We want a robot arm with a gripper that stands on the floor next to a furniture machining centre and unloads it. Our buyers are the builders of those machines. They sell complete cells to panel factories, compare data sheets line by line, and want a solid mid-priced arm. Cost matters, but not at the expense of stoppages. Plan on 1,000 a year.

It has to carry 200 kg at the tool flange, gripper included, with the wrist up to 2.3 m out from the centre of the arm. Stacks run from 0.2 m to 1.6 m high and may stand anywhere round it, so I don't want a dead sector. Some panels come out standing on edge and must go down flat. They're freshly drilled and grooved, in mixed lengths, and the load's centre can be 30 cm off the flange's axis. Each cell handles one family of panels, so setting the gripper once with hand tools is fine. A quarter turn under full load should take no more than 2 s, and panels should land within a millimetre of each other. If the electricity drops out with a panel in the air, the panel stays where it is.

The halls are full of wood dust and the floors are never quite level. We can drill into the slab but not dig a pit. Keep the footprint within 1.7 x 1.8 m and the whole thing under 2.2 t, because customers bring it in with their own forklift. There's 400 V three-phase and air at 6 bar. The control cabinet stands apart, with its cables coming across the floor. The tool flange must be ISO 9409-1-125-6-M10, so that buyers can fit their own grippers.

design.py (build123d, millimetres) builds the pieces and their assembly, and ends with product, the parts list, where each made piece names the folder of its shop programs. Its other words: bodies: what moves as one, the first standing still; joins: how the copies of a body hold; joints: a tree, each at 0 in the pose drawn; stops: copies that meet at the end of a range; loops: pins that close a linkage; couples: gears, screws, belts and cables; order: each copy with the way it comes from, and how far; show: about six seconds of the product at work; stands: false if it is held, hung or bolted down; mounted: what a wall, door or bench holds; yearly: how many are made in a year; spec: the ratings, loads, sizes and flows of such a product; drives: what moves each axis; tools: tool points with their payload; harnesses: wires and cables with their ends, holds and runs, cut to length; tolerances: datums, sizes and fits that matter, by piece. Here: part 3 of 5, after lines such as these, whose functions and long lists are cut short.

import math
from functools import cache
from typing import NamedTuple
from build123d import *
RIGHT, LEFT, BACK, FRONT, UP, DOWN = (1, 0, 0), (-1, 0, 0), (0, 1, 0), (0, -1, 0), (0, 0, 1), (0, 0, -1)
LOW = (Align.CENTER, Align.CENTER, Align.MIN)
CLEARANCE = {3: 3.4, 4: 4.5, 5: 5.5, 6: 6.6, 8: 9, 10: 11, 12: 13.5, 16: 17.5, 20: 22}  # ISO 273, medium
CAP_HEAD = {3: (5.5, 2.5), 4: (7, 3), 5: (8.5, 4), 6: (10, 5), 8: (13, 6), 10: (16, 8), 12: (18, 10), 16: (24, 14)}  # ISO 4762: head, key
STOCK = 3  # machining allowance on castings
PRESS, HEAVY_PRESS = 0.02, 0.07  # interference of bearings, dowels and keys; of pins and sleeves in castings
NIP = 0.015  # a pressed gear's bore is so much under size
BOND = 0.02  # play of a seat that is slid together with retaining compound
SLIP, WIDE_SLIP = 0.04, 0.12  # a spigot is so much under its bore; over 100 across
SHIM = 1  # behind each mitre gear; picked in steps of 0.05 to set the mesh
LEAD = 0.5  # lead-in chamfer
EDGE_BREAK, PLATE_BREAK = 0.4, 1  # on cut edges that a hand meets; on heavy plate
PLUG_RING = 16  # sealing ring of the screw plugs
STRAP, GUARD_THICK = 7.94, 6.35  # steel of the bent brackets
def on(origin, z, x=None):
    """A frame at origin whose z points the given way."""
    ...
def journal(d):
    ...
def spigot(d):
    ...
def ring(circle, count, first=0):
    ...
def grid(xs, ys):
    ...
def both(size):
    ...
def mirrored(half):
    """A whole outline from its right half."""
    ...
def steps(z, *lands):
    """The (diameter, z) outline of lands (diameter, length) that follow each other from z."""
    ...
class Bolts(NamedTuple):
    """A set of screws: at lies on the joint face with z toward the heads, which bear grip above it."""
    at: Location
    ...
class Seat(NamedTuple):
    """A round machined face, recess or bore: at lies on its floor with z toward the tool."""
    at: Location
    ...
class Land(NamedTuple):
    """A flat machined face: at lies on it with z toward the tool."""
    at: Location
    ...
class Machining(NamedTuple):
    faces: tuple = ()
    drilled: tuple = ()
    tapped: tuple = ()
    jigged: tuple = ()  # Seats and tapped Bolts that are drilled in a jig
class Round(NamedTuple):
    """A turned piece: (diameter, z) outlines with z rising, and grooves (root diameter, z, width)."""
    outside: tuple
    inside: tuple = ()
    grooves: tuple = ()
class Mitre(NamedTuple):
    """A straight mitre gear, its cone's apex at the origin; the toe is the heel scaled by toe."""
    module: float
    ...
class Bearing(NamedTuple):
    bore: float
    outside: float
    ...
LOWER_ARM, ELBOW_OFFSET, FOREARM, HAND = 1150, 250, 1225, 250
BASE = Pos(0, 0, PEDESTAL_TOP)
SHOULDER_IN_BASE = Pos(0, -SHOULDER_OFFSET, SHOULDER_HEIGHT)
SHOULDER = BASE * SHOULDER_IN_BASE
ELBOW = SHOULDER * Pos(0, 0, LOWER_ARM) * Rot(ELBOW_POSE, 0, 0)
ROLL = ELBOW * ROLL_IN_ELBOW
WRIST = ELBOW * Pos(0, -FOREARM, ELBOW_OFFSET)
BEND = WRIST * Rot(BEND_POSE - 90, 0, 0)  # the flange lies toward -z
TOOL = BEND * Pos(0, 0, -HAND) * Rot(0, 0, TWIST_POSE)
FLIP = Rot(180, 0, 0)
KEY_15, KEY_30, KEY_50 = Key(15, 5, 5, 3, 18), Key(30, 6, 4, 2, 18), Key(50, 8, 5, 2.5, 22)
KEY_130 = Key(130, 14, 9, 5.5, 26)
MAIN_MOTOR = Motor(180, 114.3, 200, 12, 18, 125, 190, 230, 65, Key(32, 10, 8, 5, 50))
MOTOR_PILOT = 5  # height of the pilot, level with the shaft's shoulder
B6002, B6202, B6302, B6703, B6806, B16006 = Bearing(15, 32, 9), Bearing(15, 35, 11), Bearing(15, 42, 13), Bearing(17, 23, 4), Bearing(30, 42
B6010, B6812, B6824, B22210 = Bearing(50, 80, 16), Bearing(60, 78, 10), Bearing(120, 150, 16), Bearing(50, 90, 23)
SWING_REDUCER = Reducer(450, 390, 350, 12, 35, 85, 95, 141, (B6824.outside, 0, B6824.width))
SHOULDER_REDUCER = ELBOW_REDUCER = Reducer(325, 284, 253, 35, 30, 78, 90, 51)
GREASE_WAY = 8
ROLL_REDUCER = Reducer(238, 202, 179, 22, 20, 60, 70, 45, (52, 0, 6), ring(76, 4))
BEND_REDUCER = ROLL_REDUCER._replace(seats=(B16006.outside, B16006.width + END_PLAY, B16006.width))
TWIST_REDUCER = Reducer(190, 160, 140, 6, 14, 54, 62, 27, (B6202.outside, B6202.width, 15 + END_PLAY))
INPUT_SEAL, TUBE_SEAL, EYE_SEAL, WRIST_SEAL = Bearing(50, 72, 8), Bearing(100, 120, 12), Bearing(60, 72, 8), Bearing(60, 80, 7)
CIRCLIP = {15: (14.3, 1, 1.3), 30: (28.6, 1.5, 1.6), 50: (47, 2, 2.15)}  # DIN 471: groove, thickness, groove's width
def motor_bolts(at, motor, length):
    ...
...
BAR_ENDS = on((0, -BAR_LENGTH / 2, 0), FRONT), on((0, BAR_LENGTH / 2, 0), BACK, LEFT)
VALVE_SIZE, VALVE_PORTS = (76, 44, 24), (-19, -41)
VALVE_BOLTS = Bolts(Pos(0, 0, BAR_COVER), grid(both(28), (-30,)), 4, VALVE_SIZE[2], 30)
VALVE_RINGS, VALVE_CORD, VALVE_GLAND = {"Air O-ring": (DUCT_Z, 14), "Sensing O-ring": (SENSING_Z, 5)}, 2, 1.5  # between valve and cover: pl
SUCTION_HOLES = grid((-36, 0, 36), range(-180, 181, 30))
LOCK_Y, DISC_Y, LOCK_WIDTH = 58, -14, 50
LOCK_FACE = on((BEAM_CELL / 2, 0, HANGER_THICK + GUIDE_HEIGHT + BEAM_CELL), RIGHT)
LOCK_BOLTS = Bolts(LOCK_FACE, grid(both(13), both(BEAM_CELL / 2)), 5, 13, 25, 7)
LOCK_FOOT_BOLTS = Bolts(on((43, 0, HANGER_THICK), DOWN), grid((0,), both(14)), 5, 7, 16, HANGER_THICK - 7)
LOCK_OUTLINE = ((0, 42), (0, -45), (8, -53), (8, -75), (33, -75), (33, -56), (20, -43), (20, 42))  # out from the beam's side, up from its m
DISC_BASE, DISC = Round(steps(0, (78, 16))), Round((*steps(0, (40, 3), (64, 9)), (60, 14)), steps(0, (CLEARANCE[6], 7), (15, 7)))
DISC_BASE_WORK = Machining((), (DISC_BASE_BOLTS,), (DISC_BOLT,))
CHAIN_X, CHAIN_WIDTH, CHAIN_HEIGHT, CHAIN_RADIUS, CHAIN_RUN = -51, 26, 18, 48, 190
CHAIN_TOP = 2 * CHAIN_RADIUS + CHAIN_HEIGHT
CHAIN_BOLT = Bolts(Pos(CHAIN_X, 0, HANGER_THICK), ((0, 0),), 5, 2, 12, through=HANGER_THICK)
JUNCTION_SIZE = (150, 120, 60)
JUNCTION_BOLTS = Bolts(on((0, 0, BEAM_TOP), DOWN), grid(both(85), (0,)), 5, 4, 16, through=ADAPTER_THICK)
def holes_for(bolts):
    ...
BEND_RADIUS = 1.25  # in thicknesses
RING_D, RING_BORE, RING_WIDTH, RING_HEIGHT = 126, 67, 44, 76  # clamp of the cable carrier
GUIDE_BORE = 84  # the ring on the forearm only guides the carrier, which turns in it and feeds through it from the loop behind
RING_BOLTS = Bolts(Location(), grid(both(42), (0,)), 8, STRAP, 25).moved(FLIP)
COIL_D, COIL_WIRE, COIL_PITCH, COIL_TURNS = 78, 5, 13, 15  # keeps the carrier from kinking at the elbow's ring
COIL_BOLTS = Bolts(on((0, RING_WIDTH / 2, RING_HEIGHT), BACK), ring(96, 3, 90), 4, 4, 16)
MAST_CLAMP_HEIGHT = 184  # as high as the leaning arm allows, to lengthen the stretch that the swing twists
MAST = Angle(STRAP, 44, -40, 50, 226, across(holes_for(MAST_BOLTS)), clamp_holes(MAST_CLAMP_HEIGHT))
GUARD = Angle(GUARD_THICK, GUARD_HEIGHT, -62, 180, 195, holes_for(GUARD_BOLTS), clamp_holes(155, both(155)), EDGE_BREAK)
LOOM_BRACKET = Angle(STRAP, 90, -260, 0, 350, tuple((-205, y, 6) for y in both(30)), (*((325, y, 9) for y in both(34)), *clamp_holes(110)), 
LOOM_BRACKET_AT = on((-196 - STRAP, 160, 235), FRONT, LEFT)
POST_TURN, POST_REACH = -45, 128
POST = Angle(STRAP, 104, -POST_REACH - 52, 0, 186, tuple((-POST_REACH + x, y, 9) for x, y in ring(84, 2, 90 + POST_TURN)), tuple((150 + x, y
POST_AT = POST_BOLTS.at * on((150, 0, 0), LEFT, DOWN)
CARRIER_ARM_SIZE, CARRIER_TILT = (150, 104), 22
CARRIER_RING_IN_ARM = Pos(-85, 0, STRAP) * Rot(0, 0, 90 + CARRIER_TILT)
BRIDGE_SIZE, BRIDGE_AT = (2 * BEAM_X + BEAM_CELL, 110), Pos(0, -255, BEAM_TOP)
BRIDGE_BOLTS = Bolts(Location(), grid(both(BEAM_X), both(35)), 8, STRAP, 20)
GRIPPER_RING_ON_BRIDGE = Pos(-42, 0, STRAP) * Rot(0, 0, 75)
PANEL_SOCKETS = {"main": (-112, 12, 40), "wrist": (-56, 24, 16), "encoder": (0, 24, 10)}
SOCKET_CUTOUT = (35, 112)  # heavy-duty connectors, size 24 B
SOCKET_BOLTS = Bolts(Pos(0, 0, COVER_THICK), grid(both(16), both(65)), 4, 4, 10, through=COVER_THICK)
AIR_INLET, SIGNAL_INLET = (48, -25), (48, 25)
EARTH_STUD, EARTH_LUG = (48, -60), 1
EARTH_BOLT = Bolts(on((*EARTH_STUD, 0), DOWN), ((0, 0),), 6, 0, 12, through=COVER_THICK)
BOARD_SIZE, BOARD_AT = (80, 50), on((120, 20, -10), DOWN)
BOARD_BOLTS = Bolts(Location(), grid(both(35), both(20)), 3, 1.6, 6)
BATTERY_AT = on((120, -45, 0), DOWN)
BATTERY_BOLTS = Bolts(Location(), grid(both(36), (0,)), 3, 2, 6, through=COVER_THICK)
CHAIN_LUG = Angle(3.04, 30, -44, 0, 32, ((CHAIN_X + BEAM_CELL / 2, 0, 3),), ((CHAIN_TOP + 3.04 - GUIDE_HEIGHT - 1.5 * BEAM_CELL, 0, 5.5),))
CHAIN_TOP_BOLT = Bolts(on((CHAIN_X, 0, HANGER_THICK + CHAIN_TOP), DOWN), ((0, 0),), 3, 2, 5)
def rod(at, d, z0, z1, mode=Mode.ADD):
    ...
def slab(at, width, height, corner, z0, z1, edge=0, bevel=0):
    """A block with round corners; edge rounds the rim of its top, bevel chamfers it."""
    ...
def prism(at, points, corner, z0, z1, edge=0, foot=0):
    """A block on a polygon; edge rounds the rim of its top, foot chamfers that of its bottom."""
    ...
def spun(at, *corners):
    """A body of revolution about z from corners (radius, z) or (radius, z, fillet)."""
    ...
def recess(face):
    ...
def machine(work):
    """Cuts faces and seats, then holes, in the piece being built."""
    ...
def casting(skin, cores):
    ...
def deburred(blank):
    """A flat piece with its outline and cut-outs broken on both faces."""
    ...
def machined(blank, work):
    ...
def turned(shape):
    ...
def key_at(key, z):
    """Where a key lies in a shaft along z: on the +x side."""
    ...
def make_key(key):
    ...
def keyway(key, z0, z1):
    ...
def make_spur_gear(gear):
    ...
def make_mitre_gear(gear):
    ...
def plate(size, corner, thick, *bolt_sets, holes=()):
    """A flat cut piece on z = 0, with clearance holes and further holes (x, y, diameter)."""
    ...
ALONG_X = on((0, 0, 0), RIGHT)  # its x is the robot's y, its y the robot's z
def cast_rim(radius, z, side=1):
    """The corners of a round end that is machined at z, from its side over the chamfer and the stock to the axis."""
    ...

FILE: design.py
@cache
def swing_body_skin():
    with BuildPart() as skin:
        add(spun(on((0, 0, 0), RIGHT, DOWN), *reversed(cast_rim(DISC_RADIUS, DISC_BACK, -1)), (DISC_RADIUS, DISC_BACK + 8), (DISC_RADIUS - 4, DISC_BACK + 12),
                 (DISC_RADIUS - 6, DISC_FRONT - 11), (DISC_RADIUS - 3, DISC_FRONT - 8), (DISC_RADIUS - 3, DISC_FRONT, 5), (119, DISC_FRONT, 3), (119, -108, 3), (0, -108)))
        fork = [(-168, -100), (-156, -BRIDGE_BOTTOM + 2), (CHEEK_OUT - 4, -BRIDGE_BOTTOM + 2), (CHEEK_OUT - 4, -BRIDGE_TOP), (-104, -BRIDGE_TOP), (-116, -100)]
        add(prism(on((0, 0, 0), FRONT), fork, 8, 0, BRIDGE_HALF, 6))
        add(mirror(prism(on((0, 0, 0), FRONT), fork, 8, 0, BRIDGE_HALF, 6), Plane.XZ, mode=Mode.PRIVATE))
        add(prism(on((0, 0, 0), LEFT, FRONT), mirrored([(60, -169), (76, -150), (76, 71), (37, 111)]), 12, -CHEEK_OUT - STOCK, -CHEEK_IN, 5, STOCK + PLATE_BREAK))
        add(spun(on((0, 0, -CROSS_DROP), RIGHT, DOWN), (0, -48), (40, -48, 14), (40, CHEEK_IN + 6), (0, CHEEK_IN + 6)))  # tunnel of the cross shaft
        add(spun(TWIST_AT, (0, -27), (96, -27, 5), *cast_rim(96, 0)))
        add(prism(ALONG_X, mirrored([(BRIDGE_HALF - 8, -160), (DISC_RADIUS - 12, -62), (DISC_RADIUS - 12, 0)]), 20, DISC_FRONT - 24, DISC_FRONT - 2, 4))  # ribs from the round housing to the fork
        rod(TWIST_PLUG.at, 22, -12, STOCK)
        add(spun(TIE_BOLT.at, (0, -12), (11, -12), (10, 0, 2), (0, 0)))
        add(slab(on((-35, -BRIDGE_HALF, -139), FRONT), 84, 16, 7, -4, 2))  # pad for the casting's number
    return skin.part


@cache
def swing_body_cores():
    with BuildPart() as cores:
        add(spun(ALONG_X, (0, -220), (122, -220), (122, -148), (98, -148), (98, -113), (104, -107), (0, -107)))
        add([slab(land.at, land.width - 2 * STOCK, land.height - 2 * STOCK, land.corner - STOCK, STOCK, 55) for land in CHEEK_ROOM])
        rod(ALONG_X, 56, 40, 90)
        add(spun(on((0, 0, -CROSS_DROP), RIGHT, UP), (0, -38), (32, -38, 6), (32, CHEEK_IN - 2), (28, CHEEK_IN - 2), (28, 90), (0, 90)))
        rod(TWIST_AT, 68, -36, 25)
    return cores.part


def make_swing_body():
    return machined(casting(swing_body_skin(), swing_body_cores()), SWING_BODY_WORK)


@cache
def eye_skin(eye):
    radius, shank = eye
    with BuildPart() as skin:
        with BuildSketch(Plane.XY.offset(-EYE_WIDTH / 2)) as outline:
            Circle(radius)
            Rectangle(EYE_SHANK, shank + 20, align=(Align.CENTER, Align.MIN))
            fillet([v for v in outline.vertices() if 1 < v.Y < radius], 40)
        extrude(amount=EYE_WIDTH - 2)
        fillet(skin.faces().filter_by(Axis.Z).edges(), 7)
        rod(on((0, shank + STOCK, 0), BACK), 200, 0, 30, Mode.SUBTRACT)
        rod(Location(), 2 * radius - 4, 0, EYE_WIDTH / 2 + STOCK)
    return skin.part


def eye_cores():
    return spun(Location(), (0, -60), (33, -60), (33, -20), (40, -20), (40, -8), (42, -8), (42, 65), (0, 65))


def make_lower_eye():
    return machined(casting(eye_skin(LOWER_EYE), eye_cores()), eye_work(LOWER_EYE))


def make_upper_eye():
    return machined(casting(eye_skin(UPPER_EYE), eye_cores()), eye_work(UPPER_EYE))


# ================================================================ plates, brackets and other made pieces
def tapped_holes(bolts, *frames):
    return tuple((place.position.X, place.position.Y, bolts.m) for place in bolts.places(*frames))


def make_levelling_pad():
    return plate((PAD_SIZE, PAD_SIZE), 5, PAD_THICK)


def floor_plate_outline():
    x, y = PLATE_WIDTH / 2, PLATE_LENGTH / 2
    return mirrored([(x - PLATE_CORNER, -y), (x, PLATE_CORNER - y), (x, y - PLATE_CORNER), (x - PLATE_CORNER, y)])


def make_floor_plate():
    with BuildPart() as piece:
        with BuildSketch():
            Polygon(*floor_plate_outline(), align=None)
        extrude(amount=PLATE_THICK)
        chamfer(piece.edges().group_by(Axis.Z)[-1], PLATE_BREAK)
        machine(Machining((PLATE_VENT,), (ANCHORS,), (JACKS,)))
    return piece.part


def pedestal_wall(length):
    with BuildPart() as wall:
        Box(length, WALL_HEIGHT, PEDESTAL_WALL, align=LOW)
        chamfer(wall.edges().group_by(Axis.Z)[-1].sort_by(Axis.Y)[-1], WALL_BEVEL)
    return wall.part


def make_pedestal_end():
    with BuildPart() as piece:
        add(pedestal_wall(PEDESTAL_WIDTH))
        chamfer(piece.edges().filter_by(Axis.Y).group_by(Axis.Z)[0], PLATE_BREAK)
    return piece.part


def make_pedestal_side():
    return pedestal_wall(PEDESTAL_LENGTH - 2 * PEDESTAL_WALL)


def pedestal_top_blank():
    return slab(Pos(0, PEDESTAL_Y), PEDESTAL_WIDTH, PEDESTAL_LENGTH, 2 * PLATE_BREAK, -PEDESTAL_LID, 0, bevel=PLATE_BREAK)


def make_pedestal_top():
    return machined(pedestal_top_blank(), PEDESTAL_WORK)


def make_glide_sheet():
    return plate(GLIDE_SIZE, GLIDE_CORNER, GLIDE_THICK)


def make_front_cover():
    return plate(FRONT_COVER_SIZE, 20, COVER_THICK, FRONT_COVER_BOLTS)

def stop_lid_blank():
    with BuildPart() as piece:
        add(plate(CRADLE_SIZE, 5, STOP_LID_THICK, STOP_LID_BOLTS))
        with BuildSketch():
            RectangleRounded(*PEG_SLOT, 5)
        extrude(amount=STOP_LID_THICK, mode=Mode.SUBTRACT)
    return piece.part


def make_stop_lid():
    return deburred(stop_lid_blank())


def make_slot_cover():
    with BuildPart() as piece:
        with BuildSketch():
            RectangleRounded(*SLOT_COVER_SIZE, 5)
            RectangleRounded(PEG_HORN[0] + BOND, PEG_HORN[1] + BOND, 6, mode=Mode.SUBTRACT)
        extrude(amount=GLIDE_THICK)
    return piece.part


def make_stop_peg():
    with BuildPart() as piece:
        with BuildSketch():
            RectangleRounded(PEG_FOOT[0], PEG_FOOT[1] - PEG_PLAY, 2)
        extrude(amount=PEG_FOOT_HEIGHT - PEG_PLAY)
        with BuildSketch():
            RectangleRounded(*PEG_HORN, 6)
        extrude(amount=PEG_HEIGHT)
    return piece.part


SOCKETS_AT = [Pos(x, 0) for x, _, _ in PANEL_SOCKETS.values()]
CONNECTOR_PLATE_TAPS = (*tapped_holes(SOCKET_BOLTS, *SOCKETS_AT), *tapped_holes(BOARD_BOLTS, BOARD_AT), *tapped_holes(BATTERY_BOLTS, BATTERY_AT), (*AIR_INLET, 20), (*SIGNAL_INLET, 16),
                        (*EARTH_STUD, EARTH_BOLT.m))
INLET_PITCH = 1.5


def connector_plate_blank():
    with BuildPart() as piece:
        add(plate(CONNECTOR_PLATE_SIZE, 10, COVER_THICK, CONNECTOR_BOLTS, holes=CONNECTOR_PLATE_TAPS))
        add([slab(at, *SOCKET_CUTOUT, 3, 0, COVER_THICK) for at in SOCKETS_AT], mode=Mode.SUBTRACT)
    return piece.part


def make_connector_plate():
    return deburred(connector_plate_blank())


def bracket_side(angle):
    inner = BEND_RADIUS * angle.thick
    with BuildSketch() as side:
        Polygon((angle.toe, 0), (angle.heel, 0), (angle.heel, angle.leg), (angle.heel - angle.thick, angle.leg), (angle.heel - angle.thick, angle.thick), (angle.toe, angle.thick), align=None)
        fillet(side.vertices().sort_by_distance((angle.heel, 0, 0))[0], inner + angle.thick)
        fillet(side.vertices().sort_by_distance((angle.heel - angle.thick, angle.thick, 0))[0], inner)
    return side.sketch


@cache
def make_bracket(angle):
    with BuildPart() as piece:
        extrude(Plane.XZ * bracket_side(angle), angle.width / 2, both=True)
        if angle.edge:
            cut_faces = ShapeList([*piece.faces().filter_by(Axis.Y), piece.faces().sort_by(Axis.X)[0], piece.faces().sort_by(Axis.Z)[-1]])
            chamfer(cut_faces.edges(), angle.edge)
        for x, y, d in angle.foot_holes:
            rod(Pos(x, y), d, 0, angle.thick, Mode.SUBTRACT)
        for z, y, d in angle.leg_holes:
            rod(angle.outside(z, y), d, -angle.thick, 0, Mode.SUBTRACT)
    return piece.part


def ring_holes(at):
    return [(x, y, CLEARANCE[m]) for x, y, m in tapped_holes(RING_BOLTS, at)]


def make_carrier_arm():
    with BuildPart() as piece:
        add(slab(Pos(25 - CARRIER_ARM_SIZE[0] / 2, 0), *CARRIER_ARM_SIZE, 10, 0, STRAP))
        for x, y, d in (*holes_for(OUTRIGGER_BOLTS), *ring_holes(CARRIER_RING_IN_ARM)):
            rod(Pos(x, y), d, 0, STRAP, Mode.SUBTRACT)
    return piece.part


def make_clamp_bridge():
    return plate(BRIDGE_SIZE, 6, STRAP, BRIDGE_BOLTS, holes=ring_holes(GRIPPER_RING_ON_BRIDGE))


def make_backup_board():
    return plate(BOARD_SIZE, 0, 1.6, holes=[(x, y, 3.2) for x, y in BOARD_BOLTS.spots])


def make_shroud():
    with BuildPart() as piece:
        rod(Location(), SHROUD_D, -SHROUD_LENGTH, 0)
        Hole(SHROUD_D / 2 - SHROUD_WALL)
        chamfer(piece.edges().group_by(Axis.Z)[0], EDGE_BREAK)
    return piece.part


def make_shroud_flange():
    return plate((SHROUD_FLANGE, SHROUD_FLANGE), 22, SHROUD_FLANGE_THICK, holes=[(0, 0, SPRING_STUD + 1)])


EYE_CAP_WORK = Machining((), (EYE_CAP_BOLTS,))
ROUND_COVER_WORK = Machining((), (ROUND_COVER_BOLTS._replace(at=Location()),), (ROUND_PLUG,))
NOSE_CAP_WORK = Machining(tuple(Land(Rot(0, 0, 90 * k) * Pos(NOSE_CAP_FLATS / 2 + 10, 0, -1), 20, 90, 7) for k in range(4)), (NOSE_CAP_BOLTS._replace(at=Location()),))
STUD_SEAT = Seat(on((0, -IDLER_DROP, STUD_TIP + LEAD), DOWN), B6202.bore, STUD_TIP + LEAD, True)
SIDE_COVER_WORK = Machining(tuple(Land(Pos(x + math.copysign(16, x), y, SIDE_COVER_BOLTS.grip), 50, 20, SIDE_COVER_BOLTS.sink) for x, y in SIDE_COVER_BOLTS.spots),  # scallops in its rim
                            (SIDE_COVER_BOLTS._replace(at=Location(), sink=0),),
                            (Bolts(Pos(0, 0, SIDE_COVER_THICK), grid(both(46), (-70,)), 5, 0, 0, through=SIDE_COVER_THICK),))  # threads that jack it off its gasket
SIDE_COVER_CORNER, SIDE_COVER_CHAMFER, CASE_CORNER = 12, 5, 16


def make_side_cover():
    with BuildPart() as piece:
        add(prism(Location(), SIDE_OUTLINE, SIDE_COVER_CORNER, 0, SIDE_COVER_THICK))
        chamfer(piece.edges().group_by(Axis.Z)[-1], SIDE_COVER_CHAMFER)
        machine(SIDE_COVER_WORK)
        add(recess(STUD_SEAT), mode=Mode.SUBTRACT)
    return piece.part


def motor_plate_blank():
    return prism(Location(), CASE_OUTLINE, CASE_CORNER, WRIST_MOTOR_FACE, CASE_BACK)


def make_motor_plate():
    return machined(deburred(motor_plate_blank()), MOTOR_PLATE_WORK)


@cache
def make_shaft(shape):
    key, places = KEY_PLACES[shape]
    with BuildPart() as piece:
        add(turned(shape))
        with Locations(*(key_at(key, z) for z in places)):
            add(make_key(key.seat), mode=Mode.SUBTRACT)
    return piece.part


HUB_WORK = Machining((Seat(Pos(*TOOL_PIN, -11), 10 - PRESS, 11, True),), (TOOL_BOLTS,), (ADAPTER_BOLTS,))
ADAPTER_WORK = Machining((Seat(Pos(0, 0, BEAM_TOP - 1), 80, ADAPTER_THICK + 1, True),), (ADAPTER_BOLTS, BEAM_BOLTS), (JUNCTION_BOLTS,))
HANGER_WORK = Machining(tuple(Seat(on((x, y, HANGER_THICK + 1), DOWN), 15, HANGER_THICK + 1) for x, y in SPACER_BOLTS.spots),
                        (BAR_BOLTS._replace(at=on((0, 0, HANGER_THICK), DOWN)), CARRIAGE_BOLTS, *(LOCK_FOOT_BOLTS.moved(Pos(0, y)) for y in both(LOCK_Y))),
                        (CHAIN_BOLT._replace(at=on((CHAIN_X, 0, 0), DOWN)),))
SPACER_SIZE = (44, 170)
SPACER_WORK = Machining((), (SPACER_BOLTS,), (CARRIAGE_BOLTS,))
LOCK_WORK = Machining((), (LOCK_BOLTS,), (LOCK_FOOT_BOLTS,))
LOCK_SIDE, LOCK_CORNER = on(LOCK_FACE.position, FRONT), 10


def adapter_blank():
    return slab(Pos(0, 0, BEAM_TOP), *ADAPTER_SIZE, 10, 0, ADAPTER_THICK)


def make_adapter_plate():
    return machined(deburred(adapter_blank()), ADAPTER_WORK)


def hanger_blank():
    return slab(Location(), *HANGER_SIZE, 4, 0, HANGER_THICK)


def make_hanger_plate():
    return machined(hanger_blank(), HANGER_WORK)


def spacer_blank():
    return slab(Pos(0, 0, HANGER_THICK), *SPACER_SIZE, 3, 0, GUIDE_HEIGHT)


def make_spacer_block():
    return machined(spacer_blank(), SPACER_WORK)


def lock_blank():
    with BuildPart() as bracket:
        with BuildSketch(Plane(LOCK_SIDE)) as side:
            Polygon(*LOCK_OUTLINE, align=None)
            fillet([side.vertices().sort_by_distance(LOCK_OUTLINE[k])[0] for k in (2, 6)], LOCK_CORNER)
        extrude(amount=LOCK_WIDTH / 2, both=True)
    return bracket.part


def make_lock_bracket():
    return machined(lock_blank(), LOCK_WORK)


def square(x, y, half, cut):
    return [(x + u, y + v) for u, v in mirrored([(half - cut, -half), (half, cut - half), (half, half - cut), (half - cut, half)])]


def polygon_circle(x, y, d, sides=24):
    return [(x + u, y + v) for u, v in ring(d, sides)]


def beam_section():
    """Outline and voids of the 45 x 90 profile with six 10 mm grooves; its radii are given as flats"""
    c = BEAM_CELL / 2
    half = [(SLOT / 2, 0), (SLOT / 2, SLOT_LIP), (10, SLOT_LIP), (10, 9.5), (6, SLOT_DEPTH)]
    groove = [*((-u, v) for u, v in half), *reversed(half)]
    right = [*((u, v - 2 * c) for u, v in reversed(half)), (c - 2, -2 * c), (c, 2 - 2 * c), *((c - v, z + u) for z in both(c) for u, v in groove),
             (c, 2 * c - 2), (c - 2, 2 * c), *((u, 2 * c - v) for u, v in half)]
    voids = [mirrored([(5, -14), (10, -10), (c - 2.5, -10), (c - 2.5, 10), (10, 10), (5, 14)]), *(polygon_circle(0, z, 10, 16) for z in both(c)),
             *(square(x, z, 3.5, 1) for x, z in grid(both(c - 6), both(2 * c - 6)))]
    return mirrored(right), voids


def bar_section():
    """Outline and voids of a vacuum bar: the vacuum chamber, and above it the ejector's duct."""
    x, z = BAR_WIDTH / 2, -BAR_HEIGHT
    chamber = mirrored([(x - 13, z + 4), (x - 13, z + 13), (x - 4, z + 15), (x - 4, -15), (x - 13, -13), (x - 13, -4), (37, -4), (36, -15), (24, -15), (23, -4), (14, -4), (14, -28), (6, -36)])
    return mirrored([(x - 1, z), (x, z + 1), (x, -2), (x - 2, 0)]), [chamber, polygon_circle(0, DUCT_Z, DUCT_D + 0.4)]


def profile(outline, voids, length):
    with BuildPart() as piece:
        with BuildSketch(Plane.XZ):
            Polygon(*outline, align=None)
            for void in voids:
                Polygon(*void, align=None, mode=Mode.SUBTRACT)
        extrude(amount=length / 2, both=True)
    return piece.part


def make_beam():
    with BuildPart() as piece:
        add(profile(*beam_section(), BEAM_LENGTH))
        chamfer(piece.faces().filter_by(Axis.Y).edges(), EDGE_BREAK)
    return piece.part


SUCTION_D, FOAM_CELL, EJECTOR_LENGTH = 0.8, 22, 110  # the small holes throttle the cells that a panel leaves open
SILENCER = Bearing(10, DUCT_D + 0.5, 150)  # a foam sleeve, squeezed into the duct behind the ejector
BAR_WORK = Machining((*(Seat(on((x, y, 5 - BAR_HEIGHT), DOWN), SUCTION_D, 5) for x, y in SUCTION_HOLES), Seat(GAUGE_PLUG.at * Pos(0, 0, -40), 10, 40),
                      Seat(Pos(0, EXHAUST_Y, DUCT_Z), 14, -DUCT_Z)), (), (BAR_BOLTS, GAUGE_PLUG, *map(END_COVER_BOLTS.moved, BAR_ENDS)))
END_COVER_WORK = Machining((GASKET_SEAT,), (END_COVER_BOLTS,))
EJECTOR_PORT = Bolts(Pos(0, DUCT_Z, BAR_COVER), ((0, 0),), 12, 0, 10, through=BAR_COVER)
SUPPLY_COVER_WORK = Machining((GASKET_SEAT, Seat(Pos(0, SENSING_Z), SENSING_D, BAR_COVER),
                               *(Seat(Pos(0, z, BAR_COVER - VALVE_GLAND), bore + 2 * VALVE_CORD, VALVE_GLAND) for z, bore in VALVE_RINGS.values())), (END_COVER_BOLTS,), (VALVE_BOLTS, EJECTOR_PORT))
COVER_CORNER = 3
GASKET_SIZE, GASKET_CORNER = (GASKET_SEAT.width - 0.6, GASKET_SEAT.height - 0.6), GASKET_SEAT.corner - 0.3
GASKET_HOLES = [(x, -z - BAR_HEIGHT / 2, d) for x, z, d in (*holes_for(END_COVER_BOLTS), (0, DUCT_Z, DUCT_D + 0.5), (0, SENSING_Z, SENSING_D + 1))]


def make_bar_body():
    return machined(profile(*bar_section(), BAR_LENGTH), BAR_WORK)


def cover_blank():
    return slab(Pos(0, -BAR_HEIGHT / 2), BAR_WIDTH, BAR_HEIGHT, COVER_CORNER, 0, BAR_COVER)


def make_foam_pad():
    with BuildPart() as piece:
        with BuildSketch():
            Rectangle(BAR_WIDTH, BAR_LENGTH)
            with Locations(*SUCTION_HOLES):
                Circle(FOAM_CELL / 2, mode=Mode.SUBTRACT)
        extrude(amount=FOAM_THICK)
    return piece.part


def make_cover_gasket():
    return plate(GASKET_SIZE, GASKET_CORNER, GASKET_THICK, holes=GASKET_HOLES)


def make_end_cover():
    return machined(cover_blank(), END_COVER_WORK)


def make_supply_cover():
    return machined(cover_blank(), SUPPLY_COVER_WORK)


def make_cable_tube():
    return machined(turned(CABLE_TUBE), CABLE_TUBE_WORK)


def make_pivot_pin():
    return turned(PIVOT_PIN)


def make_eye_cap():
    return machined(turned(EYE_CAP), EYE_CAP_WORK)


def make_round_cover():
    return machined(turned(ROUND_COVER), ROUND_COVER_WORK)


def make_nose_cap():
    return machined(turned(NOSE_CAP), NOSE_CAP_WORK)


def make_tool_flange():
    return machined(turned(TOOL_FLANGE), FLANGE_WORK)


def make_adapter_hub():
    return machined(turned(ADAPTER_HUB), HUB_WORK)


def make_disc_base():
    return machined(turned(DISC_BASE), DISC_BASE_WORK)


def make_stop_disc():
    return turned(DISC)


def make_quill():
    return machined(turned(QUILL), QUILL_WORK)


def make_cartridge():
    return machined(turned(CARTRIDGE), CARTRIDGE_WORK)


def make_idler_stud():
    return turned(IDLER_STUD)


def make_cross_shaft():
    return machined(make_shaft(CROSS_SHAFT), Machining(jigged=(PULLER_THREAD,)))


def make_bend_input_shaft():
    return make_shaft(BEND_INPUT_SHAFT)


def make_twist_input_shaft():
    return make_shaft(TWIST_INPUT_SHAFT)


def make_roll_shaft():
    return make_shaft(ROLL_SHAFT)


def make_roll_pinion():
    return make_spur_gear(PINIONS["Roll"])


def make_roll_wheel():
    return make_spur_gear(WHEELS["Roll"])


def make_bend_shaft():
    return make_shaft(BEND_SHAFT)


def make_bend_pinion():
    return make_spur_gear(PINIONS["Bend"])


def make_bend_wheel():
    return make_spur_gear(WHEELS["Bend"])


def make_twist_shaft():
    return machined(make_shaft(TWIST_SHAFT), Machining(jigged=(DRAW_THREAD,)))


def make_twist_pinion():
    return make_spur_gear(PINIONS["Twist"])


def make_twist_wheel():
    return make_spur_gear(WHEELS["Twist"])


def make_swing_pinion():
    return make_spur_gear(SWING_PINION)


def make_centre_gear():
    return make_spur_gear(CENTRE_GEAR)


def make_cheek_gear():
    return make_spur_gear(CHEEK_GEAR)


def make_idler_gear():
    return make_spur_gear(IDLER_GEAR)


def make_large_mitre_gear():
    return make_mitre_gear(LARGE_MITRE)


def make_small_mitre_gear():
    return make_mitre_gear(SMALL_MITRE)


def make_cable_mast():
    return make_bracket(MAST)


def make_loom_guard():
    return make_bracket(GUARD)


def make_loom_bracket():
    return make_bracket(LOOM_BRACKET)


def make_carrier_post():
    return make_bracket(POST)


def make_chain_lug():
    return make_bracket(CHAIN_LUG)


# ================================================================ bought units
def hexagon(flats, z0, z1, mode=Mode.ADD):
    with BuildSketch(Plane.XY.offset(z0)) as outline:
        RegularPolygon(flats / 2, 6, major_radius=False)
    extrude(outline.sketch, z1 - z0, mode=mode)


@cache
def make_cap_screw(m, length, washer=None):
    head, key = CAP_HEAD[m]
    with BuildPart() as screw:
        add(spun(Location(), (0, -length), (m / 2 - 0.5, -length), (m / 2, 0.5 - length), (m / 2, 0), (head / 2, 0), (head / 2, 0.9 * m), (head / 2 - 0.1 * m, m), (0, m)))
        hexagon(key, 0.45 * m, m, Mode.SUBTRACT)
        if washer:
            rod(Location(), washer.outside, -washer.width, 0)
    return screw.part


def make_hex_bolt(length):  # M20
    with BuildPart() as bolt:
        rod(Location(), 20, -length, 0)
        hexagon(30, 0, 12.5)
    return bolt.part


def make_nut(m, flats, height):
    with BuildPart() as nut:
        hexagon(flats, 0, height)
        Hole(m / 2)
    return nut.part


def make_anchor():  # without the 125 mm that are bonded into the floor
    with BuildPart() as anchor:
        rod(Location(), 16, -PLATE_TOP, 30)
        rod(Location(), 36, 0, 3)
        hexagon(24, 3, 17)
    return anchor.part


@cache
def make_washer(bore, outside, thick):
    return spun(Location(), (bore / 2, 0), (outside / 2, 0), (outside / 2, thick), (bore / 2, thick))


def make_dowel(d, length):
    return turned(Round(steps(0, (d, length))))


@cache
def make_plug(captive_ring=False):  # DIN 908
    r, length, pitch = GAUGE_PLUG.m / 2, GAUGE_PLUG.length, GAUGE_PLUG.pitch
    with BuildPart() as plug:
        add(spun(Location(), (0, -length), (r - 0.7 * pitch, -length), (r, 0.7 * pitch - length), (r, -1.5 * pitch), (r - 0.8 * pitch, -1.5 * pitch), (r - 0.8 * pitch, 0),
                 (8.5, 0), (8.5, 2.5), (8, 3), (0, 3)))
        hexagon(6, -4, 3, Mode.SUBTRACT)
        if captive_ring:
            rod(Location(), PLUG_RING, -GAUGE_PLUG.grip, 0)
    return plug.part


def make_nipple():  # DIN 71412 A
    with BuildPart() as nipple:
        add(spun(Location(), (0, -5.5), (3, -5.5), (3, 3), (2.2, 4), (2.2, 5), (3.25, 6.5), (2, 9.5), (0, 9.5)))
        hexagon(7, 0, 3)
        Hole(1)
    return nipple.part


def make_set_screw(bolts):
    with BuildPart() as screw:
        add(turned(Round(steps(-bolts.length, (bolts.m, bolts.length)))))
        hexagon(bolts.m / 2, -5, 0, Mode.SUBTRACT)
    return screw.part


def make_buffer(buffer):
    stud, r, cap = BUFFER_STUD.m / 2, buffer.d / 2, buffer.height - 4
    foot = [(r - 2.5 * buffer.heel, 0), (r, buffer.heel)] if buffer.heel else [(r, 0)]
    beads = [corner for z in range(9, cap - 5, 10) for corner in ((r, z - 2), (r - 0.6, z), (r, z + 2))]  # they start the folds
    with BuildPart() as piece:
        add(spun(Location(), (0, -BUFFER_STUD.length), (stud, -BUFFER_STUD.length), (stud, 0), *foot, *beads, (r, buffer.height, 3), (0, buffer.height)))
        rod(Location(), buffer.d - 2 * buffer.wall, 3 + 2 * buffer.heel, cap, Mode.SUBTRACT)
    return piece.part


@cache
def make_circlip(shaft):
    groove, thick, _ = CIRCLIP[shaft]
    with BuildPart() as clip:
        add(make_washer(groove, 1.15 * groove + 3, thick))
        Box(shaft, 3, 4, align=(Align.MIN, Align.CENTER, Align.CENTER), mode=Mode.SUBTRACT)
    return clip.part


def make_snap_ring():
    with BuildPart() as clip:
        add(make_washer(*SNAP_RING))
        Box(SNAP_RING.outside, 2, SNAP_RING.width, align=(Align.MIN, Align.CENTER, Align.MIN), mode=Mode.SUBTRACT)
    return clip.part


def make_o_ring(bore, cord):
    with BuildPart() as seal:
        Torus((bore + cord) / 2, cord / 2)
    return seal.part


@cache
def make_lip_seal(size):  # as fitted: when free, its rim is 0.3 larger and its lip 1.5 smaller
    r0, r1, w = size.bore / 2, size.outside / 2, size.width
    t = min(2, (r1 - r0) / 4)
    return spun(Location(), (r0 + t / 2, 0), (r1, 0), (r1, w), (r1 - t, w), (r1 - t, t), (r0 + 1.5 * t, t), (r0 + 1.25 * t, w - t / 2), (r0, w - t / 2), (r0, w - 1.5 * t))


def race(size):
    thick, w = 0.16 * (size.outside - size.bore), size.width
    r, groove = size.bore / 2 + thick, min(1, thick / 2)
    return (r, 0), (r, 0.3 * w), (r - groove, 0.4 * w), (r - groove, 0.6 * w), (r, 0.7 * w), (r, w)


@cache
def make_inner_ring(size):
    return spun(Location(), (size.bore / 2, 0), *race(size), (size.bore / 2, size.width))


@cache
def make_outer_ring(size):  # in one with its balls or rollers and its seals
    track = [(r + 0.05, min(max(z, 0.3), size.width - 0.3)) for r, z in reversed(race(size))]
    rim, lip = size.outside / 2, size.outside / 2 - 0.16 * (size.outside - size.bore)
    return spun(Location(), (lip, 0.3), (lip, 0), (rim, 0), (rim, size.width), (lip, size.width), (lip, size.width - 0.3), *track)


def main_bearings(reducer, play):
    """The line between a reducer's case and carrier, with the ridges of its two main bearings."""
    r, ridges = reducer.carrier / 2 + play, []
    for z in (8 - reducer.back, reducer.front - 12):
        ridges += [(r, z - 5), (r + 4, z - 1), (r + 4, z + 1), (r, z + 5)]
    return [(r, -reducer.back), *ridges, (r, reducer.front)]


def reducer_holes(name):
    """The sets of screws that pass through a reducer's case, that are tapped in it, and that are tapped in its carrier."""
    at, _, *sets = REDUCERS[name][:4]
    case, carrier = ([bolts.moved(at.inverse()) for bolts in part] for part in sets)
    return [bolts for bolts in case if not bolts.through], [bolts for bolts in case if bolts.through], carrier


def make_reducer_case(name):
    reducer = REDUCERS[name][1]
    body, flange = spigot(reducer.body) / 2, reducer.flange / 2
    blank = spun(Location(), (body - 1, -reducer.back), (body, 1 - reducer.back), (body, 0), (flange, 0), (flange, reducer.thick - 1), (flange - 1, reducer.thick),
                 (body, reducer.thick), (body, reducer.front - 2), (body - 2, reducer.front), *reversed(main_bearings(reducer, 0.05)))
    return machined(blank, Machining((), *reducer_holes(name)[:2]))


def make_reducer_carrier(name):  # in one with its cranks and discs, between which the grease passes
    reducer = REDUCERS[name][1]
    r, bore = spigot(reducer.carrier) / 2, reducer.bore / 2
    blank = spun(Location(), (bore, -reducer.back), *main_bearings(reducer, r - reducer.carrier / 2), (r, reducer.out - 1), (r - 1, reducer.out), (bore, reducer.out))
    d, back, out = reducer.seats or (0, 0, 0)
    seats = [Seat(Pos(0, 0, z), d, depth) for z, depth in ((-reducer.back, back), (reducer.out - out, out)) if depth]
    seats += [Seat(Pos(*spot, -reducer.back), GREASE_WAY, reducer.back + reducer.out) for spot in reducer.ways]
    return machined(blank, Machining(seats, (), reducer_holes(name)[2]))


@cache
def make_input_gear(shape, key, z0, z1):  # sold with its reducer
    with BuildPart() as piece:
        add(turned(shape))
        keyway(key, z0, z1)
    return piece.part

def make_swing_input_gear():
    with BuildPart() as piece:
        foot, seat = SWING_CARRIER_BOLTS.at.position.Z, (journal(B6824.bore), B6824.width)
        outside = steps(foot, seat, (128, 19), (140, 140), (KEY_130.shaft + 2 * PRESS, CENTRE_BEARING_Z - CENTRE_GEAR_Z), seat)
        add(turned(Round(outside, ((106, foot), (106, outside[-1][1])))))
        add(make_key(KEY_130).moved(key_at(KEY_130, CENTRE_GEAR_Z + 15)))
    return piece.part


MAIN_INPUT = Round(steps(-125, (36, 45), (INPUT_SEAL.bore, 74)), steps(-125, (CLEARANCE[8], 60), (32, 59))), MAIN_MOTOR.key, -65, 0
ROLL_INPUT = Round(steps(874, (66, 33.5), (44, 79.5)), steps(874, (50, 30.5), (34, 82.5))), KEY_50, 874, 904.5  # slides onto its key
BEND_INPUT = Round(steps(104, (37, 3), (44, 68), (37, 3)), steps(104, (30 - NIP, 74))), KEY_30, 104, 178
TWIST_INPUT = Round(steps(55, (22, 2), (26, 38), (22, 2)), steps(55, (15 - NIP, 42))), KEY_15, 55, 97


def sockets(motor):
    """The mouths of a motor's power and encoder sockets."""
    return (0, -motor.square / 2 - 8, motor.brake - 22), (0, -0.26 * motor.square - 14, (motor.brake + motor.encoder) / 2)


@cache
def make_motor_stator(motor):
    half = motor.square / 2
    with BuildPart() as stator:
        add(prism(Location(), square(0, 0, half, 0.16 * half), 0, 0, motor.stator))
        for x, y in ring(motor.circle + 2 * motor.m, 4, 45):  # reliefs for the screws
            add(slab(Pos(x, y), 3.4 * motor.m, 3.4 * motor.m, motor.m, motor.flange, motor.stator), mode=Mode.SUBTRACT)
        with PolarLocations(half, 4), Locations(*((0, y, (motor.stator + motor.flange) / 2) for y in both(0.3 * half))):
            Box(5, 0.3 * half, motor.stator - motor.flange - 20, mode=Mode.SUBTRACT)
        rod(Location(), motor.pilot - SLIP, -MOTOR_PILOT, 0)
        rod(Location(), motor.key.shaft + 8.1, -MOTOR_PILOT, 20, Mode.SUBTRACT)
        rod(Location(), 0.6 * motor.square + 1, 16, motor.stator, Mode.SUBTRACT)
        machine(Machining((), (motor_bolts(Location(), motor, 0),)))
    return stator.part


def shaft_end(motor):
    return Bolts(on((0, 0, -motor.shaft), DOWN), ((0, 0),), 8, 5, 20)


@cache
def make_motor_rotor(motor):
    with BuildPart() as rotor:
        add(turned(Round(steps(-motor.shaft, (motor.key.shaft, motor.shaft - MOTOR_PILOT), (motor.key.shaft + 8, MOTOR_PILOT + 16.1), (0.6 * motor.square, motor.stator - 16.2),
                               (20, motor.brake - motor.stator + 12)))))
        add(make_key(motor.key).moved(key_at(motor.key, motor.key.length / 2 + 3 - motor.shaft)))
        machine(Machining((), (), (shaft_end(motor),)))
    return rotor.part


@cache
def make_motor_brake(motor):
    r = 0.46 * motor.square
    with BuildPart() as brake:
        add(spun(Rot(0, 0, 90), (10.05, motor.stator), (r, motor.stator), (r, motor.brake, 14), (10.05, motor.brake)))
        with Locations((0, 0, motor.stator + 8)), PolarLocations(r, 24, -52, 296):
            Box(5, 4, motor.brake - motor.stator - 24, align=LOW, mode=Mode.SUBTRACT)
        for spot in ring(2 * r - 10, 4, 45):  # tie bolts in their lugs
            rod(Pos(*spot), 16, motor.stator, motor.brake - 8)
            rod(Pos(*spot), CAP_HEAD[6][0], motor.brake - 8, motor.brake - 2)
            rod(Pos(*spot), CAP_HEAD[6][1], motor.brake - 5, motor.brake, Mode.SUBTRACT)
        add(slab(on(sockets(motor)[0], FRONT), 36, 36, 5, -26, -8))
        rod(on(sockets(motor)[0], FRONT), 27, -8, 0)
    return brake.part


@cache
def make_motor_encoder(motor):
    r = 0.26 * motor.square
    with BuildPart() as encoder:
        add(spun(Rot(0, 0, 90), (11, motor.brake), (r + 6, motor.brake), (r + 6, motor.brake + 4), (r, motor.brake + 4), (r, motor.encoder, 5), (0, motor.encoder),
                 (0, motor.brake + 14), (11, motor.brake + 14)))
        rod(on(sockets(motor)[1], FRONT), 18, -18, 0)
    return encoder.part


def make_spring_cylinder():
    with BuildPart() as cylinder:
        add(turned(Round(steps(-30, (SPRING_STUD, 30), (SPRING_TUBE, SPRING_BODY)))))
        rod(Location(), 75, 30, SPRING_BODY - 60, Mode.SUBTRACT)
        rod(Location(), SPRING_ROD + 0.1, 100, SPRING_BODY, Mode.SUBTRACT)
    return cylinder.part


def make_spring_rod():
    length = ROD_SHOULDER - LOWER_EYE[1] - SPRING_BODY + 65
    return turned(Round(steps(-length - 30, (74.9, 30), (SPRING_ROD, length), (SPRING_STUD, SHROUD_FLANGE_THICK + 30))))


@cache
def make_cable_clamp(bore):  # both halves
    with BuildPart() as clamp:
        add(slab(Location(), 76, 28, 4, 0, CLAMP_HEIGHT))
        rod(on((0, 0, CLAMP_HEIGHT / 2), BACK), bore, -20, 20, Mode.SUBTRACT)
        machine(Machining((), (CLAMP_BOLTS,)))
    return clamp.part


def make_carrier_clamp(bore=RING_BORE):
    r0, r1, w = bore / 2, RING_D / 2, RING_WIDTH / 2
    with BuildPart() as clamp:
        add(spun(on((0, 0, RING_HEIGHT), BACK, DOWN), (r0, -12), (r0 + 8, -w), (r1 - 10, -w), (r1 - 9, 3 - w), (r1, 3 - w, 6), (r1, w - 3, 6), (r1 - 9, w - 3), (r1 - 10, w), (r0 + 8, w), (r0, 12)))
        add(slab(Location(), 104, 32, 5, 0, 30))
        add(slab(Location(), 44, 24, 4, RING_HEIGHT + r1 - 8, RING_HEIGHT + r1 + 5))  # its latch
        machine(Machining((), (), (RING_BOLTS, COIL_BOLTS)))
    return clamp.part


def make_carrier_guide():
    return make_carrier_clamp(GUIDE_BORE)


def make_guard_coil():
    with BuildPart() as coil:
        with BuildLine():
            wire = Helix(COIL_PITCH, COIL_PITCH * COIL_TURNS, COIL_D / 2, (0, 0, COIL_BOLTS.grip))
        with BuildSketch(Plane(wire @ 0, z_dir=wire % 0)):
            Circle(COIL_WIRE / 2)
        sweep(is_frenet=True)
        add(make_washer(COIL_D - COIL_WIRE - 2, RING_D - 20, COIL_BOLTS.grip))
        machine(Machining((), (COIL_BOLTS._replace(at=Location()),)))
    return coil.part


def make_panel_socket():
    with BuildPart() as socket:
        add(slab(Location(), SOCKET_CUTOUT[0] - 1, SOCKET_CUTOUT[1] - 1, 3, -12, 30))
        add(slab(Location(), 43, 140, 4, COVER_THICK, COVER_THICK + SOCKET_BOLTS.grip))
        machine(Machining((), (SOCKET_BOLTS,)))
    return socket.part


def make_inlet(thread):
    with BuildPart() as inlet:
        rod(Location(), thread, -16, 16)
        hexagon(thread + 4, 0, 6)
        Hole(4)
    return inlet.part


def make_standoff():
    with BuildPart() as standoff:
        hexagon(5.5, -10, 0)
        rod(Location(), 3, -14.5, -10)
        rod(Location(), 3, -7, 0, Mode.SUBTRACT)
    return standoff.part


def make_battery():
    with BuildPart() as battery:
        add(plate((82, 22), 3, BATTERY_BOLTS.grip, BATTERY_BOLTS))
        rod(on((0, 0, 10), RIGHT), 18, -27, 27)
    return battery.part


@cache
def make_slot_nut(m):
    with BuildPart() as nut:
        add(prism(ALONG_X, mirrored([(5, -7.5), (7.5, -5), (7.5, 0), (4.85, 0), (4.85, 1.8)]), 0, -8, 14))
        with Locations((11.4, 0, -7)):
            Sphere(2)  # the sprung ball, which presses on the groove's floor
        Hole(m / 2)
    return nut.part


def rail_section(play=0):
    x = RAIL_WIDTH / 2 + play
    return mirrored([(x, -RAIL_HEIGHT - play), (x, -12), (x - 2.7, -10), (x - 2.7, -7), (x, -5), (x, 0)])


def make_rail():
    return machined(profile(rail_section(), (), RAIL_LENGTH), Machining((), (RAIL_BOLTS._replace(spots=RAIL_HOLES),)))


def make_carriage():
    block = profile(mirrored([(22, -GUIDE_HEIGHT), (22, -4.6)]), [rail_section(0.05)], 77.5)
    return machined(block, Machining((), (), (CARRIAGE_BOLTS._replace(at=on((0, 0, -GUIDE_HEIGHT), DOWN), through=7),)))


def make_energy_chain():
    """Lies on z = 0 and runs toward +y, round its bend and back; a tongue at each end takes a screw."""
    middle, start = CHAIN_TOP / 2, 25
    with BuildPart() as chain:
        for wall, mode in ((0, Mode.ADD), (2, Mode.SUBTRACT)):
            with BuildSketch(Plane.YZ), Locations((0, middle)):
                SlotCenterToCenter(2 * CHAIN_RUN, CHAIN_TOP - 2 * wall)
                SlotCenterToCenter(2 * CHAIN_RUN, CHAIN_TOP - 2 * CHAIN_HEIGHT + 2 * wall, mode=Mode.SUBTRACT)
            extrude(amount=CHAIN_WIDTH / 2 - 1.5 * wall, both=True, mode=mode)
        split(bisect_by=Plane.ZX.offset(start))
        joints = [Pos(0, y, middle) * Rot(angle, 0, 0) for y in range(start + 15, CHAIN_RUN, 20) for angle in (0, 180)]
        joints += [Pos(0, CHAIN_RUN, middle) * Rot(-angle, 0, 0) for angle in range(15, 180, 25)]
        with Locations(*joints), Locations((0, 0, CHAIN_RADIUS - 8), (0, 0, CHAIN_RADIUS + 8)):
            Box(CHAIN_WIDTH, 4, 9, mode=Mode.SUBTRACT)
        with Locations((0, 9, 1), (0, 9, CHAIN_TOP - 1)):
            Box(CHAIN_WIDTH, 34, 2)
        Hole(CLEARANCE[CHAIN_TOP_BOLT.m] / 2)
        rod(Location(), CLEARANCE[CHAIN_BOLT.m], 0, CHAIN_BOLT.grip, Mode.SUBTRACT)
    return chain.part


def make_ejector():
    with BuildPart() as ejector:
        add(turned(Round(steps(-EJECTOR_LENGTH, (DUCT_D, 12), (16, 60), (DUCT_D, 38), (12, 10)), steps(-EJECTOR_LENGTH, (10, 70), (3, 50)))))
        rod(on((0, 0, -50), BACK), 7, -10, 10, Mode.SUBTRACT)
    return ejector.part


def make_valve():
    width, height, thick = VALVE_SIZE
    with BuildPart() as valve:
        add(slab(Pos(0, -30, BAR_COVER), width, height, 2, 0, thick))
        with Locations((0, -30, BAR_COVER + thick)):
            Box(40, 3, 6, mode=Mode.SUBTRACT)
        for y in VALVE_PORTS:
            rod(on((width / 2, y, BAR_COVER + thick / 2), RIGHT), 11, 0, 6)
        machine(Machining((), (VALVE_BOLTS,)))
    return valve.part


def make_junction_box():
    width, length, height = JUNCTION_SIZE
    with BuildPart() as box:
        add(slab(Location(), width, length, 6, 12, height, 3))
        for x in both(1):
            add(slab(Pos(x * (width / 2 + 8), 0), 20, 24, 2, 0, JUNCTION_BOLTS.grip))
            add(slab(Pos(x * width / 2, 0), 4, 20, 0, 0, 20))
        machine(Machining((), (JUNCTION_BOLTS._replace(at=Location()),)))
    return box.part


# ================================================================ where everything stands
def point(frame, x=0, y=0, z=0):
    return [round(v, 3) for v in (frame * Pos(x, y, z)).position]


def way(frame, x=0, y=0, z=1):
    return [round(v, 6) for v in (frame * Pos(x, y, z)).position - frame.position]


def mesh(at, gear, other_at, other):
    """Turns the frame at until its gear's teeth fall in the other's gaps; also gives its turns to one turn of the other."""
    contact = (at.position + other_at.position) / 2 + (Vector(way(at)) + Vector(way(other_at))) * isinstance(gear, Mitre)
    seen = [Plane(frame).to_local_coords(contact) for frame in (at, other_at)]
    mine, theirs = (math.degrees(math.atan2(p.Y, p.X)) for p in seen)
    runs = [Vector(way(frame, -p.Y, p.X, 0)) for frame, p in zip((at, other_at), seen)]
    sense = math.copysign(1, runs[0].dot(runs[1]))
    return at * Rot(0, 0, (mine - sense * (theirs * other.teeth + 180) / gear.teeth) % (360 / gear.teeth)), sense * other.teeth / gear.teeth


# place in the link that carries it, sizes, screws of case and carrier, rated torque, ratio, kilograms
REDUCERS = {"Swing": (SWING_AT, SWING_REDUCER, [TURRET_BOLTS._replace(through=SWING_REDUCER.thick), TURRET_BACK_BOLTS], [SWING_CARRIER_BOLTS], 3136, 36, 80),
            "Shoulder": (SHOULDER_AT, SHOULDER_REDUCER, [SHOULDER_CASE_BOLTS], [SHOULDER_CARRIER_BOLTS.moved(SHOULDER_IN_BASE)], 4900, 201, 57),
            "Elbow": (ELBOW_AT, ELBOW_REDUCER, [ELBOW_CASE_BOLTS], [ELBOW_CARRIER_BOLTS.moved(Pos(0, 0, -LOWER_ARM))], 4900, 201, 57),
            "Roll": (ROLL_IN_WRIST, ROLL_REDUCER, [ROLL_CASE_BOLTS._replace(at=ROLL_IN_WRIST)], [ROLL_CARRIER_BOLTS, QUILL_BOLTS.moved(QUILL_AT)], 1600, 81, 22),
            "Bend": (BEND_AT, BEND_REDUCER, [BEND_CASE_BOLTS], [BEND_CARRIER_BOLTS], 1600, 81, 22),
            "Twist": (TWIST_AT, TWIST_REDUCER, [TWIST_CASE_BOLTS], [FLANGE_BOLTS.moved(Pos(0, 0, -HAND))], 784, 57, 9.3)}
REDUCER_AT = {name: frame * REDUCERS[name][0] for name, frame in zip(REDUCERS, (BASE, BASE, ELBOW, WRIST, BEND, BEND))}
CARRIER_AT = {**REDUCER_AT, "Elbow": SHOULDER * ARM_HEAD, "Bend": WRIST * BEND_AT, "Twist": TOOL * Pos(0, 0, HAND) * TWIST_AT}
MOTOR_AT = {"Swing": BASE * SWING_MOTOR_AT, "Shoulder": BASE * SHOULDER_MOTOR_AT, "Elbow": ELBOW * ELBOW_MOTOR_AT, **{name: ROLL * at for name, at in WRIST_MOTOR_AT.items()}}
ROTOR_AT, RATIO = dict(MOTOR_AT), {}
ROTOR_AT["Swing"], RATIO["swing rotor"] = mesh(MOTOR_AT["Swing"], SWING_PINION, BASE, CENTRE_GEAR)
for name in WRIST_DRIVES:
    ROTOR_AT[name], RATIO[f"{name.lower()} rotor"] = mesh(MOTOR_AT[name], PINIONS[name], ROLL, WHEELS[name])
MITRES = ROLL * Pos(0, 0, FOREARM) * FLIP
BEND_INPUT_AT, RATIO["bend shaft"] = mesh(BEND * on((0, 0, 0), LEFT), LARGE_MITRE, MITRES, LARGE_MITRE)
UPPER_CROSS, RATIO["twist shaft"] = mesh(BEND * ALONG_X, SMALL_MITRE, MITRES, SMALL_MITRE)
IDLER, RATIO["upper cross shaft"] = mesh(BEND * on((CHEEK_FLOOR, 0, -IDLER_DROP), RIGHT), IDLER_GEAR, UPPER_CROSS, CHEEK_GEAR)
LOWER_CROSS, RATIO["idler"] = mesh(BEND * on((0, 0, -CROSS_DROP), RIGHT), CHEEK_GEAR, IDLER, IDLER_GEAR)
TWIST_INPUT_AT, RATIO["lower cross shaft"] = mesh(BEND * on((0, 0, -CROSS_DROP), DOWN), SMALL_MITRE, LOWER_CROSS, SMALL_MITRE)
RATIO["bend shaft"] *= -80 / 81  # the long shafts count forward, and the bend reducer's case is its output
RATIO["twist shaft"] *= -1
CROSSES = UPPER_CROSS, LOWER_CROSS
MAIN_AXES = "Swing", "Shoulder", "Elbow"

PINS = BASE * LOW_PIN_AT, SHOULDER * HIGH_PIN_AT
EYES = BALANCER * on((0, 0, 0), LEFT, FRONT), BALANCER * on((0, 0, BALANCER_LENGTH), LEFT, BACK)
EYE_CAPS = [eye * Pos(0, 0, EYE_WIDTH / 2) for eye in EYES]
NIPPLES, EYE_LOCKS = zip(*([bolts.moved(at) for bolts in eye_fittings(eye)] for at, eye in zip(EYES, (LOWER_EYE, UPPER_EYE))))
PANEL = BASE * CONNECTOR_BOLTS.at
MASTS_AT = [BASE * at * Rot(0, 0, 90) for at in MASTS]
GUARD_PLACE = SHOULDER * GUARD_AT * Rot(0, 0, 180)
MAST_CLAMPS = [at * MAST.outside(MAST_CLAMP_HEIGHT) * side for at, side in zip(MASTS_AT, (Location(), Pos(0, 0, -STRAP) * FLIP))]
LOOM_CLAMPS = [MAST_CLAMPS[0], *(GUARD_PLACE * GUARD.outside(155, y) for y in (155, -155)), ELBOW * LOOM_BRACKET_AT * LOOM_BRACKET.outside(110)]
REAR_CLAMP = ELBOW * LOOM_BRACKET_AT * on((-205, 0, 0), DOWN, BACK)
CARRIER_CLAMPS = [ELBOW * OUTRIGGERS[0] * CARRIER_RING_IN_ARM, ROLL * POST_AT * Pos(-POST_REACH, 0) * Rot(0, 0, 90 + POST_TURN) * FLIP, TOOL * BRIDGE_AT * GRIPPER_RING_ON_BRIDGE]
OUTWARD = -1, 1, 1, -1  # the way along each end bar's own y to the gripper's nearer end
RAILS = [TOOL * Pos(side * BEAM_X, BEAM_Y + end * RAIL_Y, BEAM_BOTTOM) * Rot(0, 0, 90 + 90 * end) for side in BAR_Y for end in both(1)]
LOCKS = [bar * Pos(0, -out * LOCK_Y) for bar, out in zip(END_BARS, OUTWARD)]
DISCS = [bar * Pos(0, -out * DISC_Y) * LOCK_FACE for bar, out in zip(END_BARS, OUTWARD)]
CHAINS = [bar * CHAIN_BOLT.at * Rot(0, 0, 90 - 90 * out) for bar, out in zip(END_BARS, OUTWARD)]
SUPPLY_ENDS = [bar * BAR_ENDS[1] for bar in BARS]

BEARINGS = {  # sizes, and for each copy: its place, what carries its inner ring, what carries its outer ring
    "6824": (B6824, [(BASE * Pos(0, 0, CENTRE_BEARING_Z), "Swing input gear-1", "Turret-1"),
                     (BASE * SWING_CARRIER_BOLTS.at * FLIP, "Swing input gear-1", "Swing reducer carrier-1")]),  # stands on the base's deck and bears the gears' weight
    "22210": (B22210, [(PINS[0] * Pos(0, 0, PIN_COLLAR), "Pivot pin-1", "Lower eye-1"), (PINS[1] * Pos(0, 0, PIN_COLLAR), "Pivot pin-2", "Upper eye-1")]),
    "6010": (B6010, [(ROLL * Pos(0, 0, CASE_WALL), "Roll shaft-1", "Elbow housing-1"), (ROLL * Pos(0, 0, NOSE_BEARING), "Roll shaft-1", "Forearm-1")]),
    "6806": (B6806, [(ROLL * Pos(0, 0, BEND_SHAFT.outside[1][1]), "Bend shaft-1", "Roll shaft-1")]),
    "6703": (B6703, [(ROLL * Pos(0, 0, MIDDLE_BEARING), "Twist shaft-1", "Bend shaft-1")]),
    "6812": (B6812, [(WRIST * ALONG_X * Pos(0, 0, NOSE_SEAT), "Cartridge-1", "Wrist base-1")]),
    "6202": (B6202, [(IDLER * Pos(0, 0, 7), "Idler stud-1", "Idler gear-1"), *((TWIST_INPUT_AT * Pos(0, 0, z), "Twist input shaft-1", "Twist reducer carrier-1") for z in (44, 97)),
                     (MITRES * Pos(0, 0, SMALL_MITRE.back + SHIM), "Twist shaft-1", "Large mitre gear-1")]),
    "6302": (B6302, [(at * Pos(0, 0, z), f"Cross shaft-{k}", f"Cartridge-{k}") for k, at in enumerate(CROSSES, 1) for z in (NOSE_SEAT, NOSE_SEAT + B6302.width + CARTRIDGE_SPACER.width)]),
    "16006": (B16006, [(MITRES * Pos(0, 0, LARGE_MITRE.back + SHIM), "Bend shaft-1", "Quill-1"), *((BEND_INPUT_AT * Pos(0, 0, z), "Bend input shaft-1", "Bend reducer carrier-1") for z in (95, 178))]),
    "6002": (B6002, [(ROLL * Pos(0, 0, CASE_BACK - B6002.width), "Twist shaft-1", "Motor plate-1")])}
